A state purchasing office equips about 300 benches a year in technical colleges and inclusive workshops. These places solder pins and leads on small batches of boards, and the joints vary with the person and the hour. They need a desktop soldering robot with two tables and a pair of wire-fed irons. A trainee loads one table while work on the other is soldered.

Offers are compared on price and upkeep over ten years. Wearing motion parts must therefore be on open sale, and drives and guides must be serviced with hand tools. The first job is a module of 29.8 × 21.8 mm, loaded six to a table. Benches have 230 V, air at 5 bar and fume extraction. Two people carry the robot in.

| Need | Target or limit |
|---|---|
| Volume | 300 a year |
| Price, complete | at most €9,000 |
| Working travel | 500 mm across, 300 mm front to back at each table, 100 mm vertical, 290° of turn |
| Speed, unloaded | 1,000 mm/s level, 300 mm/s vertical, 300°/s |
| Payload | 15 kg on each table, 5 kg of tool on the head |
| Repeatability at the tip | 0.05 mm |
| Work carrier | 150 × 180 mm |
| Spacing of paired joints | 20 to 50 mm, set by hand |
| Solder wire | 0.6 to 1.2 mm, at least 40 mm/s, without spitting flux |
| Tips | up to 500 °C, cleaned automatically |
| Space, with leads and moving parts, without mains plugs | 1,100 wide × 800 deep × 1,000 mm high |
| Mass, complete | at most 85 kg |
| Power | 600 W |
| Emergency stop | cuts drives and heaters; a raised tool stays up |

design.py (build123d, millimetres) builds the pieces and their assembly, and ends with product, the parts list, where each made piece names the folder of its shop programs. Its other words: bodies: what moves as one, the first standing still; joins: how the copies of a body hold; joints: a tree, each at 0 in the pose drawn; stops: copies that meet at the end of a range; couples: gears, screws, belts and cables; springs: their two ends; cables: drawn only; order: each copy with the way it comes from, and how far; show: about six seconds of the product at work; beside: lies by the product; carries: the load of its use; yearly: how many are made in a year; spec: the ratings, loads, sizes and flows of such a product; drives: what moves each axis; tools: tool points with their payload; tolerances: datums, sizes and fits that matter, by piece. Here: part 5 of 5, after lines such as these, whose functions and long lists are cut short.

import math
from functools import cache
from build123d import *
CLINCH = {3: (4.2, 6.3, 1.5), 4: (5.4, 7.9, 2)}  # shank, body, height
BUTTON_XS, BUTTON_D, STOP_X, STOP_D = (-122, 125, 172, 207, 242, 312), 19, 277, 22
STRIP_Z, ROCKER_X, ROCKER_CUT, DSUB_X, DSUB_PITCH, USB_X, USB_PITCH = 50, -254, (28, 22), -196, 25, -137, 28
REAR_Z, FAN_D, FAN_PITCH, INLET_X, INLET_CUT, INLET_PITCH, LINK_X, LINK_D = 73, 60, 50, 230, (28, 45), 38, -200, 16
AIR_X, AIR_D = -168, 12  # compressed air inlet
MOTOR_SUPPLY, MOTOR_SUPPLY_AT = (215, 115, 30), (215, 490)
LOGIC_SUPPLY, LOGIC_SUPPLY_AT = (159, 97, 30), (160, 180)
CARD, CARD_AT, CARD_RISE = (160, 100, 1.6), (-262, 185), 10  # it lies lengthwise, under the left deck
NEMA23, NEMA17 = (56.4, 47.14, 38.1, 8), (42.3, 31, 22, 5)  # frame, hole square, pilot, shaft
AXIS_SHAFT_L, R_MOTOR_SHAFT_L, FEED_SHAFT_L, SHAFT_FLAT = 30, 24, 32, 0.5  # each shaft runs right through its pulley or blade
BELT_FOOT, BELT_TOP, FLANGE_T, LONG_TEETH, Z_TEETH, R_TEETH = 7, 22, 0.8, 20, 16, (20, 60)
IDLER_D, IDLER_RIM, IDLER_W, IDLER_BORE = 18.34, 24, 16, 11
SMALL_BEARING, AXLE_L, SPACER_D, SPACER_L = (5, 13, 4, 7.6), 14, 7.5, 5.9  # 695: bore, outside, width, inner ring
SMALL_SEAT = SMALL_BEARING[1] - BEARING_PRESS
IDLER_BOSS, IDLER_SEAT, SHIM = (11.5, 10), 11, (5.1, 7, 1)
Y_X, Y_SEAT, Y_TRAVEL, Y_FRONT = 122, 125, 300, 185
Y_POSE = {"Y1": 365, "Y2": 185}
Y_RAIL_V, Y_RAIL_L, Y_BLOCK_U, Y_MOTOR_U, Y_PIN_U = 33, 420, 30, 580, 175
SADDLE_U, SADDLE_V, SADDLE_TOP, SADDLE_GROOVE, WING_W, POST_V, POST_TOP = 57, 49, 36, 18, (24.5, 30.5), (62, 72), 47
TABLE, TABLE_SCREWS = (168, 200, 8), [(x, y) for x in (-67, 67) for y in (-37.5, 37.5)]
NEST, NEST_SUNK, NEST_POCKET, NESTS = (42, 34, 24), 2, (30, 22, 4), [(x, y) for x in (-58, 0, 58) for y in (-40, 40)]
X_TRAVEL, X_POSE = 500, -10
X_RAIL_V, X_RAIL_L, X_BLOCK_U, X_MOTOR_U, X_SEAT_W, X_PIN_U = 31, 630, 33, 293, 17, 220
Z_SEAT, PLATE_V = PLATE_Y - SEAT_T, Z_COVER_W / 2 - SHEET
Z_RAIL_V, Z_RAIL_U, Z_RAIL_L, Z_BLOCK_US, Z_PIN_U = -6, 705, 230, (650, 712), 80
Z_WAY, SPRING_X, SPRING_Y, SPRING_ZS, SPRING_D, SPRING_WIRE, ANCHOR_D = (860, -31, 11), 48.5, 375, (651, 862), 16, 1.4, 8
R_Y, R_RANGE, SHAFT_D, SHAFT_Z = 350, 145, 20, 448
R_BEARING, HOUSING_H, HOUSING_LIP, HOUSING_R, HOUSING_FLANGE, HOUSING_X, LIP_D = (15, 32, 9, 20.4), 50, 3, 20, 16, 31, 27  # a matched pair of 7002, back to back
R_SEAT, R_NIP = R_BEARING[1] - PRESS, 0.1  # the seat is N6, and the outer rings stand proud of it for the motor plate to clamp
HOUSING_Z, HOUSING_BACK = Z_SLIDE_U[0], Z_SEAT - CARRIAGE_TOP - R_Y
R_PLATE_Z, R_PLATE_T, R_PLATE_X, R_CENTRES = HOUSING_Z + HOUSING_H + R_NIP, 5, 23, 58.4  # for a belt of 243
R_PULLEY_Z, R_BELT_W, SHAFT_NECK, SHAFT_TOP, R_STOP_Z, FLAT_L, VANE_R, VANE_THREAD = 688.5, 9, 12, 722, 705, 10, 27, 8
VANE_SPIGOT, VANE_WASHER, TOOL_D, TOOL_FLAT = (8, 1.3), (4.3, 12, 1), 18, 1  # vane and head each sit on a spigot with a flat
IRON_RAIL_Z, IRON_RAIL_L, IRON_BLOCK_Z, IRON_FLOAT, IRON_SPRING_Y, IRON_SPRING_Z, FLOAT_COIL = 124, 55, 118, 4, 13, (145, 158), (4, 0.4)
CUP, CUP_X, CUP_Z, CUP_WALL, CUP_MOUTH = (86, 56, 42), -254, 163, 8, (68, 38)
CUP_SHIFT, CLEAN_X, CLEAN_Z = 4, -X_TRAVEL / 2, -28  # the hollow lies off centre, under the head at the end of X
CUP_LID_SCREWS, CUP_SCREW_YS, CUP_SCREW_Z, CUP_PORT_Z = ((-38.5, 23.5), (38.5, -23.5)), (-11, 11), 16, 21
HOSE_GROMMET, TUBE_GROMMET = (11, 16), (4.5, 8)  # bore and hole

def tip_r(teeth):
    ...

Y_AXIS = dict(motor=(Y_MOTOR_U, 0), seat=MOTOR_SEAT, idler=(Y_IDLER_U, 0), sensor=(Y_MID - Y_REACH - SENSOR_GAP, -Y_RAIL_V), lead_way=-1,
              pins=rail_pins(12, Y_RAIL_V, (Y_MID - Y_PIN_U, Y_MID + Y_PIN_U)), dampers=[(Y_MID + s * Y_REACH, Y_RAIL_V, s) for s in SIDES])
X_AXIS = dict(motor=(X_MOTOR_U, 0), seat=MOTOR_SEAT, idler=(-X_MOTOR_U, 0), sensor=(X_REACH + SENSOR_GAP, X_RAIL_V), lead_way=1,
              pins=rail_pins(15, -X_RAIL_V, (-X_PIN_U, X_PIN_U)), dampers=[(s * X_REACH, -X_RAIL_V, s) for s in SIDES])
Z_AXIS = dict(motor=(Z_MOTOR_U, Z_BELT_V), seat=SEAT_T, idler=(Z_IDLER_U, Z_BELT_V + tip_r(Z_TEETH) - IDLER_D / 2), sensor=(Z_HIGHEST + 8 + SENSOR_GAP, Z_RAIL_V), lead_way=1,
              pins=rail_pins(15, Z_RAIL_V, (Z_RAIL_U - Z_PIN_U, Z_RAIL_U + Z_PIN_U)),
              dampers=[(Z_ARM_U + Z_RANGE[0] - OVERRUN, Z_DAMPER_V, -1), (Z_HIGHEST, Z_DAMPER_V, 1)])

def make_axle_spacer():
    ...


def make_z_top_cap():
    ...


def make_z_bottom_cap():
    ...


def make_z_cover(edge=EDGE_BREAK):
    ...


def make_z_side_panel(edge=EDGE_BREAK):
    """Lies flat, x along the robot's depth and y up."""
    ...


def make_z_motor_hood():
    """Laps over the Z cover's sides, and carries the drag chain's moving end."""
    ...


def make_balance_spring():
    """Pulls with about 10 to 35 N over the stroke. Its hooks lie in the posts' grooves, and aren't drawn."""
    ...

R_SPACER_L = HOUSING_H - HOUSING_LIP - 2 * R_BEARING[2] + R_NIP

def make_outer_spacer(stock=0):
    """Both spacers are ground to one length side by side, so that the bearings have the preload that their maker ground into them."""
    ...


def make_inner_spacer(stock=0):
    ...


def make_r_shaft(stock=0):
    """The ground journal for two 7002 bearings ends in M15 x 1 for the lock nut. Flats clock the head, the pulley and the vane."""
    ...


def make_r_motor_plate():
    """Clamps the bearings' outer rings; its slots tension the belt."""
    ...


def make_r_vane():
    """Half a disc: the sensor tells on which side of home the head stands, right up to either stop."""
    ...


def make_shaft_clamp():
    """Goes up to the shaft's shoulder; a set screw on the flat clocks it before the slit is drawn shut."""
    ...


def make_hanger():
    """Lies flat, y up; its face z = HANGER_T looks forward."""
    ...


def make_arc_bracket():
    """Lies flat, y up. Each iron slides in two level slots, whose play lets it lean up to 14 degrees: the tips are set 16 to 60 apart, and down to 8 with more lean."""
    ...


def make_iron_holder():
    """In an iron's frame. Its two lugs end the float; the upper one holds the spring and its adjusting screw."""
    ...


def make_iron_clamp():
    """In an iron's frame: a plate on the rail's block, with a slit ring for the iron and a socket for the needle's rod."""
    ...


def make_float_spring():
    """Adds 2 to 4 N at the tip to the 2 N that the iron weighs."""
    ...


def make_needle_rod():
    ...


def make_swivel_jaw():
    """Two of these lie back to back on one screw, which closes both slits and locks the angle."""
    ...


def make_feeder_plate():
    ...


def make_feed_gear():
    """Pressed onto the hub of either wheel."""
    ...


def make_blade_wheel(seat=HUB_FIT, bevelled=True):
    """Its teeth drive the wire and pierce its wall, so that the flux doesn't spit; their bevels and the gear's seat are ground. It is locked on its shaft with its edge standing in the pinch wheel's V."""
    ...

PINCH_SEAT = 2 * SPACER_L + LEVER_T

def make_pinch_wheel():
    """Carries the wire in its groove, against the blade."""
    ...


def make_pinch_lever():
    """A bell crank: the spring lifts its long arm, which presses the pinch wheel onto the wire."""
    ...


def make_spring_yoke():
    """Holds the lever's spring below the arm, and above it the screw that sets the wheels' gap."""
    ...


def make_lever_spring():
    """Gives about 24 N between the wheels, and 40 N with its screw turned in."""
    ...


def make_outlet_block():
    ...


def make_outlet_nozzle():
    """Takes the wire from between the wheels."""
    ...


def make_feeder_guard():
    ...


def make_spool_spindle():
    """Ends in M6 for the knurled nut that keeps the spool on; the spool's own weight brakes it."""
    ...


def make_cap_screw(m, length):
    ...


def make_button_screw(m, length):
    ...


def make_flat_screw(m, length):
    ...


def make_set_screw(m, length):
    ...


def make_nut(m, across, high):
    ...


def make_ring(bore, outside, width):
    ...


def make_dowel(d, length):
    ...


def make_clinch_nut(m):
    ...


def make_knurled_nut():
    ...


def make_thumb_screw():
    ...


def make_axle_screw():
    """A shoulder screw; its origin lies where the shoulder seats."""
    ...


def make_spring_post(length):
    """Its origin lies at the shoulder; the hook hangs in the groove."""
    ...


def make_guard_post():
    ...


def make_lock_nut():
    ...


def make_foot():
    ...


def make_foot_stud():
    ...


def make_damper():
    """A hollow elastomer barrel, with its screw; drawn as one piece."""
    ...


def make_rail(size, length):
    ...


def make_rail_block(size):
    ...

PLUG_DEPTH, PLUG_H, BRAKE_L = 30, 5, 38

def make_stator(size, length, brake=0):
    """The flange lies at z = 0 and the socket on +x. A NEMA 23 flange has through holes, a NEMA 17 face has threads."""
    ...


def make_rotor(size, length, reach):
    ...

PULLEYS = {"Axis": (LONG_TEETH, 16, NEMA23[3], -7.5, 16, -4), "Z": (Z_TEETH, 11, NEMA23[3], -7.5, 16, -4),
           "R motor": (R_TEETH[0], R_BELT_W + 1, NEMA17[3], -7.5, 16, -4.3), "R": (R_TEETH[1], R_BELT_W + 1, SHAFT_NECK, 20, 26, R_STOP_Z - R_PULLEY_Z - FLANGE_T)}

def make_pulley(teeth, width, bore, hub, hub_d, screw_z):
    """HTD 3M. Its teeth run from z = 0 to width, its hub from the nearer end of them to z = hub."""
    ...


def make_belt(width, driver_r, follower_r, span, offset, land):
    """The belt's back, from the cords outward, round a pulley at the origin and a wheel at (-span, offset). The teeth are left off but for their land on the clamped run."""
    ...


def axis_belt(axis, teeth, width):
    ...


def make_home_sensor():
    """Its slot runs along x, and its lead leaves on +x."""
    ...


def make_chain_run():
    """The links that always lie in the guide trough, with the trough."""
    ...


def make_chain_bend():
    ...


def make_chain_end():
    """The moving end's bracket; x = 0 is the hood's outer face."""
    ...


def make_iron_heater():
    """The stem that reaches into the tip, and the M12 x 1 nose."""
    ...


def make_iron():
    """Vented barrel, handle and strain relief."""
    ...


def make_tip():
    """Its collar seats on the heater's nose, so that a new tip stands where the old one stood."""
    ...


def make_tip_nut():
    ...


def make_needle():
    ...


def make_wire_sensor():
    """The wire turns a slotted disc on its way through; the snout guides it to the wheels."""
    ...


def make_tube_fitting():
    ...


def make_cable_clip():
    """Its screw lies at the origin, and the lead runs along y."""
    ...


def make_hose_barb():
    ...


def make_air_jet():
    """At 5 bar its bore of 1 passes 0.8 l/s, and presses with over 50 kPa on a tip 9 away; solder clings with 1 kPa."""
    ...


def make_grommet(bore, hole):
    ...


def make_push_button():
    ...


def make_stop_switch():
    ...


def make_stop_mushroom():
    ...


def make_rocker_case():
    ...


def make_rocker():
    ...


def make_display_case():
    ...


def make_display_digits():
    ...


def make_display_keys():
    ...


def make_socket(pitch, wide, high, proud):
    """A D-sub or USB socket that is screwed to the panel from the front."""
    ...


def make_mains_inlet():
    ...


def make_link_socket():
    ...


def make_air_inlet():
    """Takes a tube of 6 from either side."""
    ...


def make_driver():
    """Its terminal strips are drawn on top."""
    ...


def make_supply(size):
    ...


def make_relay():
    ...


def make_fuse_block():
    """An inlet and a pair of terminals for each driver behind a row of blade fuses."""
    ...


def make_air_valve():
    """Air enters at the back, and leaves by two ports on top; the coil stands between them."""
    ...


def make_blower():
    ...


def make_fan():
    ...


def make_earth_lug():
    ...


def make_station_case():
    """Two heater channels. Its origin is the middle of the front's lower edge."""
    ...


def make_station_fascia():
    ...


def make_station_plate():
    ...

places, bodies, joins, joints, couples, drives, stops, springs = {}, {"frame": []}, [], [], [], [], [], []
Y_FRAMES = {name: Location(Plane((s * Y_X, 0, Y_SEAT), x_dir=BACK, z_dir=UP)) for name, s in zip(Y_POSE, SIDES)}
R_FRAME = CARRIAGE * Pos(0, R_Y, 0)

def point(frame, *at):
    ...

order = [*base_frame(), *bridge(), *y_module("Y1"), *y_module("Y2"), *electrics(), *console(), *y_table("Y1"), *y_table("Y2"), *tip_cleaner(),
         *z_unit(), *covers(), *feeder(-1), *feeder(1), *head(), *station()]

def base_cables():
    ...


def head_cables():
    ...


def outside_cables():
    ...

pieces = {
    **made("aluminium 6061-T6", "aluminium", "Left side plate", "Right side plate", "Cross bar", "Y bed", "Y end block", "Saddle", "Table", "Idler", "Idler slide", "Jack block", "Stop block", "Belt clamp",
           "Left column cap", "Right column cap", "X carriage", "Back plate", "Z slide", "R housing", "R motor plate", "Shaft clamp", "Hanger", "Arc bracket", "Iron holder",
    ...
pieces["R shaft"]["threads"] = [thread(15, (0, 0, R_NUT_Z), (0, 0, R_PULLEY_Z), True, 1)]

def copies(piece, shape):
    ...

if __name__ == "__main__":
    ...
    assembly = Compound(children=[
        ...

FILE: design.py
        *copies("Outer spacer", make_outer_spacer()),  # Outer spacer
        *copies("Inner spacer", make_inner_spacer()),  # Inner spacer
        *copies("R shaft", make_r_shaft()),  # R shaft
        *copies("R motor plate", make_r_motor_plate()),  # R motor plate
        *copies("R vane", make_r_vane()),  # R vane
        *copies("Balance spring", make_balance_spring()),  # Balance spring
        *copies("Z bottom cap", make_z_bottom_cap()),  # Z bottom cap
        *copies("Z top cap", make_z_top_cap()),  # Z top cap
        *copies("Z cover", make_z_cover()),  # Z cover
        *copies("Z side panel", make_z_side_panel()),  # Z side panel
        *copies("Z motor hood", make_z_motor_hood()),  # Z motor hood
        *copies("Feeder plate", make_feeder_plate()),  # Feeder plate
        *copies("Blade wheel", make_blade_wheel()),  # Blade wheel
        *copies("Feed gear", make_feed_gear()),  # Feed gear
        *copies("Pinch lever", make_pinch_lever()),  # Pinch lever
        *copies("Pinch wheel", make_pinch_wheel()),  # Pinch wheel
        *copies("Axle spacer", make_axle_spacer()),  # Axle spacer
        *copies("Spring yoke", make_spring_yoke()),  # Spring yoke
        *copies("Lever spring", make_lever_spring()),  # Lever spring
        *copies("Outlet block", make_outlet_block()),  # Outlet block
        *copies("Outlet nozzle", make_outlet_nozzle()),  # Outlet nozzle
        *copies("Feeder guard", make_feeder_guard()),  # Feeder guard
        *copies("Spool spindle", make_spool_spindle()),  # Spool spindle
        *copies("Shaft clamp", make_shaft_clamp()),  # Shaft clamp
        *copies("Hanger", make_hanger()),  # Hanger
        *copies("Arc bracket", make_arc_bracket()),  # Arc bracket
        *copies("Iron holder", make_iron_holder()),  # Iron holder
        *copies("Iron clamp", make_iron_clamp()),  # Iron clamp
        *copies("Float spring", make_float_spring()),  # Float spring
        *copies("Needle rod", make_needle_rod()),  # Needle rod
        *copies("Swivel jaw", make_swivel_jaw()),  # Swivel jaw
        *copies("Earth lug", make_earth_lug()),  # Earth lug
        *copies("Y rail", make_rail(12, Y_RAIL_L)),  # Y rail
        *copies("Y rail block", make_rail_block(12)),  # Y rail block
        *copies("Axis motor", make_stator(NEMA23, 76)),  # Axis motor
        *copies("Axis motor rotor", make_rotor(NEMA23, 76, AXIS_SHAFT_L)),  # Axis motor rotor
        *copies("Axis pulley", make_pulley(*PULLEYS["Axis"])),  # Axis pulley
        *copies("695 inner ring", make_ring(SMALL_BEARING[0], SMALL_BEARING[3], SMALL_BEARING[2])),  # 695 inner ring
        *copies("695 outer ring", make_ring(SMALL_BEARING[3] + 0.5, *SMALL_BEARING[1:3])),  # 695 outer ring
        *copies("Shim ring", make_ring(*SHIM)),  # Shim ring
        *copies("Y belt", axis_belt(Y_AXIS, LONG_TEETH, 15)),  # Y belt
        *copies("Damper", make_damper()),  # Damper
        *copies("Home sensor", make_home_sensor()),  # Home sensor
        *copies("Standoff", make_ring(3, CLINCH[3][0], CARD_RISE)),  # Standoff
        *copies("Earth stud", make_dowel(4, 15)),  # Earth stud
        *copies("Stepper driver", make_driver()),  # Stepper driver
        *copies("Stop relay", make_relay()),  # Stop relay
        *copies("Fuse block", make_fuse_block()),  # Fuse block
        *copies("Air valve", make_air_valve()),  # Air valve
        *copies("Vacuum blower", make_blower()),  # Vacuum blower
        *copies("Motor supply", make_supply(MOTOR_SUPPLY)),  # Motor supply
        *copies("Logic supply", make_supply(LOGIC_SUPPLY)),  # Logic supply
        *copies("Fan", make_fan()),  # Fan
        *copies("Station socket", make_link_socket()),  # Station socket
        *copies("Station socket nut", make_nut(LINK_D, 19, 3)),  # Station socket nut
        *copies("Air inlet", make_air_inlet()),  # Air inlet
        *copies("Air inlet nut", make_nut(AIR_D, 17, 3)),  # Air inlet nut
        *copies("Pendant socket", make_socket(DSUB_PITCH, 17, 9, 4)),  # Pendant socket
        *copies("USB socket", make_socket(USB_PITCH, 14.4, 7.4, 0)),  # USB socket
        *copies("Mains switch", make_rocker_case()),  # Mains switch
        *copies("Mains switch rocker", make_rocker()),  # Mains switch rocker
        *copies("Mains inlet", make_mains_inlet()),  # Mains inlet
        *copies("Foot pad", make_foot()),  # Foot pad
        *copies("Foot stud", make_foot_stud()),  # Foot stud
        *copies("Push button", make_push_button()),  # Push button
        *copies("Push button nut", make_nut(BUTTON_D, 22, 3)),  # Push button nut
        *copies("Emergency stop button", make_stop_switch()),  # Emergency stop button
        *copies("Stop button nut", make_nut(STOP_D, 26, 4)),  # Stop button nut
        *copies("Emergency stop mushroom", make_stop_mushroom()),  # Emergency stop mushroom
        *copies("Program display", make_display_case()),  # Program display
        *copies("Display digits", make_display_digits()),  # Display digits
        *copies("Display keys", make_display_keys()),  # Display keys
        *copies("Grommet", make_grommet(*HOSE_GROMMET)),  # Grommet
        *copies("Tube grommet", make_grommet(*TUBE_GROMMET)),  # Tube grommet
        *copies("Air jet", make_air_jet()),  # Air jet
        *copies("Hose barb", make_hose_barb()),  # Hose barb
        *copies("X rail", make_rail(15, X_RAIL_L)),  # X rail
        *copies("X rail block", make_rail_block(15)),  # X rail block
        *copies("X belt", axis_belt(X_AXIS, LONG_TEETH, 15)),  # X belt
        *copies("Z rail", make_rail(15, Z_RAIL_L)),  # Z rail
        *copies("Z rail block", make_rail_block(15)),  # Z rail block
        *copies("Z motor", make_stator(NEMA23, 56, BRAKE_L)),  # Z motor
        *copies("Z motor rotor", make_rotor(NEMA23, 56, AXIS_SHAFT_L)),  # Z motor rotor
        *copies("Z pulley", make_pulley(*PULLEYS["Z"])),  # Z pulley
        *copies("Z belt", axis_belt(Z_AXIS, Z_TEETH, 10)),  # Z belt
        *copies("Long spring post", make_spring_post(Z_SEAT - SPRING_Y)),  # Long spring post
        *copies("7002 outer ring", make_ring(R_BEARING[3] + 0.6, *R_BEARING[1:3])),  # 7002 outer ring
        *copies("7002 inner ring", make_ring(R_BEARING[0], R_BEARING[3], R_BEARING[2])),  # 7002 inner ring
        *copies("Vane washer", make_ring(*VANE_WASHER)),  # Vane washer
        *copies("Lock nut", make_lock_nut()),  # Lock nut
        *copies("R motor", make_stator(NEMA17, 48)),  # R motor
        *copies("R motor rotor", make_rotor(NEMA17, 48, R_MOTOR_SHAFT_L)),  # R motor rotor
        *copies("R motor pulley", make_pulley(*PULLEYS["R motor"])),  # R motor pulley
        *copies("R pulley", make_pulley(*PULLEYS["R"])),  # R pulley
        *copies("R belt", make_belt(R_BELT_W, *map(tip_r, R_TEETH), R_CENTRES, 0, 0)),  # R belt
        *copies("Short spring post", make_spring_post(SPRING_X - HOUSING_X)),  # Short spring post
        *copies("Drag chain run", make_chain_run()),  # Drag chain run
        *copies("Drag chain bend", make_chain_bend()),  # Drag chain bend
        *copies("Drag chain end", make_chain_end()),  # Drag chain end
        *copies("Feed motor", make_stator(NEMA17, 40)),  # Feed motor
        *copies("Feed motor rotor", make_rotor(NEMA17, 40, FEED_SHAFT_L)),  # Feed motor rotor
        *copies("Axle screw", make_axle_screw()),  # Axle screw
        *copies("Wire sensor", make_wire_sensor()),  # Wire sensor
        *copies("Tube fitting", make_tube_fitting()),  # Tube fitting
        *copies("Thumb screw", make_thumb_screw()),  # Thumb screw
        *copies("Guard post", make_guard_post()),  # Guard post
        *copies("Spool nut", make_knurled_nut()),  # Spool nut
        *copies("Cable clip", make_cable_clip()),  # Cable clip
        *copies("Iron rail", make_rail(9, IRON_RAIL_L)),  # Iron rail
        *copies("Iron rail block", make_rail_block(9)),  # Iron rail block
        *copies("Soldering iron", make_iron()),  # Soldering iron
        *copies("Iron heater", make_iron_heater()),  # Iron heater
        *copies("Tip", make_tip()),  # Tip
        *copies("Tip nut", make_tip_nut()),  # Tip nut
        *copies("Feed needle", make_needle()),  # Feed needle
        *copies("Heater station", make_station_case()),  # Heater station
        *copies("Station fascia", make_station_fascia()),  # Station fascia
        *copies("Station plate", make_station_plate()),  # Station plate
        *copies("Button screw M3x6", make_button_screw(3, 6)),  # Button screw M3x6
        *copies("Button screw M3x6, thread lock", make_button_screw(3, 6)),  # Button screw M3x6, thread lock
        *copies("Button screw M3x8", make_button_screw(3, 8)),  # Button screw M3x8
        *copies("Button screw M4x10", make_button_screw(4, 10)),  # Button screw M4x10
        *copies("Button screw M4x12", make_button_screw(4, 12)),  # Button screw M4x12
        *copies("Button screw M4x8", make_button_screw(4, 8)),  # Button screw M4x8
        *copies("Button screw M5x16", make_button_screw(5, 16)),  # Button screw M5x16
        *copies("Button screw M5x16, thread lock", make_button_screw(5, 16)),  # Button screw M5x16, thread lock
        *copies("Button screw M8x10", make_button_screw(8, 10)),  # Button screw M8x10
        *copies("Cap screw M3x10", make_cap_screw(3, 10)),  # Cap screw M3x10
        *copies("Cap screw M3x12", make_cap_screw(3, 12)),  # Cap screw M3x12
        *copies("Cap screw M3x16", make_cap_screw(3, 16)),  # Cap screw M3x16
        *copies("Cap screw M3x20", make_cap_screw(3, 20)),  # Cap screw M3x20
        *copies("Cap screw M3x25", make_cap_screw(3, 25)),  # Cap screw M3x25
        *copies("Cap screw M3x6", make_cap_screw(3, 6)),  # Cap screw M3x6
        *copies("Cap screw M3x6, thread lock", make_cap_screw(3, 6)),  # Cap screw M3x6, thread lock
        *copies("Cap screw M3x8", make_cap_screw(3, 8)),  # Cap screw M3x8
        *copies("Cap screw M4x10, thread lock", make_cap_screw(4, 10)),  # Cap screw M4x10, thread lock
        *copies("Cap screw M4x12", make_cap_screw(4, 12)),  # Cap screw M4x12
        *copies("Cap screw M4x12, thread lock", make_cap_screw(4, 12)),  # Cap screw M4x12, thread lock
        *copies("Cap screw M4x16", make_cap_screw(4, 16)),  # Cap screw M4x16
        *copies("Cap screw M4x20", make_cap_screw(4, 20)),  # Cap screw M4x20
        *copies("Cap screw M4x20, thread lock", make_cap_screw(4, 20)),  # Cap screw M4x20, thread lock
        *copies("Cap screw M4x8", make_cap_screw(4, 8)),  # Cap screw M4x8
        *copies("Cap screw M4x8, thread lock", make_cap_screw(4, 8)),  # Cap screw M4x8, thread lock
        *copies("Cap screw M5x16", make_cap_screw(5, 16)),  # Cap screw M5x16
        *copies("Cap screw M5x20", make_cap_screw(5, 20)),  # Cap screw M5x20
        *copies("Cap screw M5x25", make_cap_screw(5, 25)),  # Cap screw M5x25
        *copies("Cap screw M6x20", make_cap_screw(6, 20)),  # Cap screw M6x20
        *copies("Cap screw M6x25", make_cap_screw(6, 25)),  # Cap screw M6x25
        *copies("Cap screw M8x20", make_cap_screw(8, 20)),  # Cap screw M8x20
        *copies("Clinch nut M3", make_clinch_nut(3)),  # Clinch nut M3
        *copies("Clinch nut M4", make_clinch_nut(4)),  # Clinch nut M4
        *copies("Dowel 4x12", make_dowel(4, 12)),  # Dowel 4x12
        *copies("Dowel 4x16", make_dowel(4, 16)),  # Dowel 4x16
        *copies("Dowel 4x24", make_dowel(4, 24)),  # Dowel 4x24
        *copies("Dowel 5x20", make_dowel(5, 20)),  # Dowel 5x20
        *copies("Dowel 6x20", make_dowel(6, 20)),  # Dowel 6x20
        *copies("Flat screw M3x16", make_flat_screw(3, 16)),  # Flat screw M3x16
        *copies("Flat screw M3x8", make_flat_screw(3, 8)),  # Flat screw M3x8
        *copies("Flat screw M4x12", make_flat_screw(4, 12)),  # Flat screw M4x12
        *copies("Flat screw M4x16", make_flat_screw(4, 16)),  # Flat screw M4x16
        *copies("Flat screw M5x16", make_flat_screw(5, 16)),  # Flat screw M5x16
        *copies("Nut M10", make_nut(10, 16, 5)),  # Nut M10
        *copies("Nut M3", make_nut(3, 5.5, 2.4)),  # Nut M3
        *copies("Nut M4", make_nut(4, 7, 3.2)),  # Nut M4
        *copies("Nut M5", make_nut(5, 8, 2.7)),  # Nut M5
        *copies("Set screw M3x4", make_set_screw(3, 4)),  # Set screw M3x4
        *copies("Set screw M3x4, thread lock", make_set_screw(3, 4)),  # Set screw M3x4, thread lock
        *copies("Set screw M4x12, thread lock", make_set_screw(4, 12)),  # Set screw M4x12, thread lock
        *copies("Set screw M4x4, thread lock", make_set_screw(4, 4)),  # Set screw M4x4, thread lock
        *copies("Set screw M4x6, thread lock", make_set_screw(4, 6)),  # Set screw M4x6, thread lock
        *copies("Set screw M5x10", make_set_screw(5, 10)),  # Set screw M5x10
        *copies("Set screw M5x6, thread lock", make_set_screw(5, 6)),  # Set screw M5x6, thread lock
        *copies("Set screw M6x8, thread lock", make_set_screw(6, 8)),  # Set screw M6x8, thread lock
    ])

product = {
    "name": "Desktop soldering robot",
    "yearly": 300,
    "pieces": pieces,
    "bodies": bodies,
    "joins": joins,
    "joints": sorted(joints, key=lambda j: ["frame", "carriage", "quill", "head", "left lever", "right lever"].index(j["on"])),
    "couples": couples,
    "drives": drives,
    "stops": stops,
    "springs": springs,
    "tools": [{"on": "Shaft clamp-1", "at": point(R_FRAME, 0, 0, SHAFT_Z), "payload_kg": 5},
              *[{"on": f"Table-{k + 1}", "at": point(Y_FRAMES[name], at, 0, POST_TOP + TABLE[2]), "payload_kg": 15} for k, (name, at) in enumerate(Y_POSE.items())]],
    # 230 V, slow 4 A fuse: inlet, rocker switch (both poles), logic supply; from there through two paths of the stop relay (both poles) to the motor supply, whose soft start charges the drivers.
    # Earth: inlet to the tray's stud, and from it a lead each to both supplies, the front panel and the frame. The bare decks are screwed to the bare cross bars.
    # 36 V, 9.7 A: motor supply, fuse block, and a fused lead of its own to each driver; each driver has a four-core lead to its motor (X, Y1, Y2 3 A; Z 2.8 A; R 1.5 A; feeders 1.3 A).
    # 24 V, 6.5 A: logic supply, motion card, and from it the Z brake (0.25 A), stop relay, blower (2.5 A), air valve, fan, five home switches and two wire sensors.
    # 5 V and 3.3 V are made on the card. It gives step, direction and enable to each driver, reads the six buttons, the display and the pendant, and is host to a USB stick (5 V, 0.5 A).
    # Each contact of the stop button is one channel of the stop relay, which watches both and its own contacts; the card passes on the reset button.
    # The relay's third path feeds the brake and the station's enable line: a stop cuts drives and heaters, and drops the brake.
    # The Z driver's alarm contact opens on a fault or without 36 V; it drops the brake by a transistor of its own, and tells the controller.
    # Air, 5 bar: inlet at the back, valve, and a tube to each of the cleaner's jets.
    # The station feeds each iron (150 W, thermocouple, earthed tip) by a lead through the drag chain. The two mains cords plug in at the back, and aren't drawn
    # A sheathed lead is drawn as one cable with all its cores, and without its plug or the ties at the chain's ends; the cleaner's silicone hose and the PTFE feed tubes are drawn as cables too
    "cables": base_cables() + head_cables() + outside_cables(),
    "order": order,
    # The station is a unit of its own that stands on the bench.
    "beside": ["Heater station-1", "Station fascia-1", "Station plate-1"],
    "carries": [{"on": [f"Fixture plate-{k}"], "newtons": 150} for k in (1, 2)],
    "show": [{"move": {"Z": 60, "Y2": 205}, "seconds": 0.8},
             {"move": {"X": -X_POSE - Y_X, "Y1": 25, "R": 90}, "seconds": 0.9},
             {"move": {"Z": -8}, "seconds": 0.4},
             {"move": {"left feed": 120, "right feed": 120}, "seconds": 0.5},
             {"move": {"Z": 45}, "seconds": 0.3},
             {"move": {"X": -X_POSE + Y_X + NESTS[-1][0], "R": -90, "Y1": Y_FRONT - Y_POSE["Y1"]}, "seconds": 1.1},
             {"move": {"Z": -8}, "seconds": 0.4},
             {"move": {"left feed": 240, "right feed": 240}, "seconds": 0.5},
             {"move": {"Z": 45}, "seconds": 0.3},
             {"move": {"X": CLEAN_X - X_POSE, "R": 0, "Y2": 0}, "seconds": 1.1},
             {"move": {"Z": CLEAN_Z}, "seconds": 0.4},
             {"move": {"Z": 45}, "seconds": 0.3},
             {"move": {"X": 0, "Y1": 0}, "seconds": 0.7},
             {"move": {"Z": 0}, "seconds": 0.3}],
    # The heaters can be set to 500 C. An iron's handle and the station's case are no heaters: their figures are estimates of how warm they run
    "spec": {"grams": 71000, "volts": 230, "watts": 600, "hot": {"Iron heater-1": 500, "Iron heater-2": 500, "Soldering iron-1": 70, "Soldering iron-2": 70, "Heater station-1": 45},
             # The blower sucks: the cleaner's air is 0.1 bar under the room's
             "flows": [{"of": "air", "bar": 0.1, "in": [CLEAN_X, R_Y, CUP_Z + CUP[2] - 1], "out": [CLEAN_X, R_Y + CUP[1] / 2 + 16, CUP_Z + CUP_PORT_Z], "bore": 5}]},
    "tolerances": {**{name: {"features": [{"at": [SMALL_SEAT / 2, 0, z], "size": "JS7"}]} for name, z in (("Idler", IDLER_W / 2), ("Pinch wheel", PINCH_SEAT + SMALL_BEARING[2]))},
                   "R housing": {"datums": [[HOUSING_R - 1, 0, HOUSING_H]], "features": [{"at": [R_SEAT / 2, 0, HOUSING_H / 2], "size": "JS6"}, {"at": [LIP_D / 2 + 1, 0, HOUSING_LIP], "place": 0.03}]},
                   "R shaft": {"features": [{"at": [R_BEARING[0] / 2, 0, HOUSING_Z + HOUSING_H / 2], "size": "js5"}]},
                   **{name: {"datums": [[r, 0, 0]], "features": [{"at": [r, 0, R_SPACER_L], "place": 0.005}]} for name, r in (("Outer spacer", LIP_D / 2 + 1.5), ("Inner spacer", R_BEARING[0] / 2 + 1))},
                   # These dowel holes are reamed through both pieces once the bridge is squared; here each piece is reamed alone and the dowels go in first
                   "together": [["Left side plate", "Left column"], ["Right side plate", "Right column"], ["Beam", "Left column"], ["Beam", "Right column"], ["X carriage", "Back plate"]]},
}
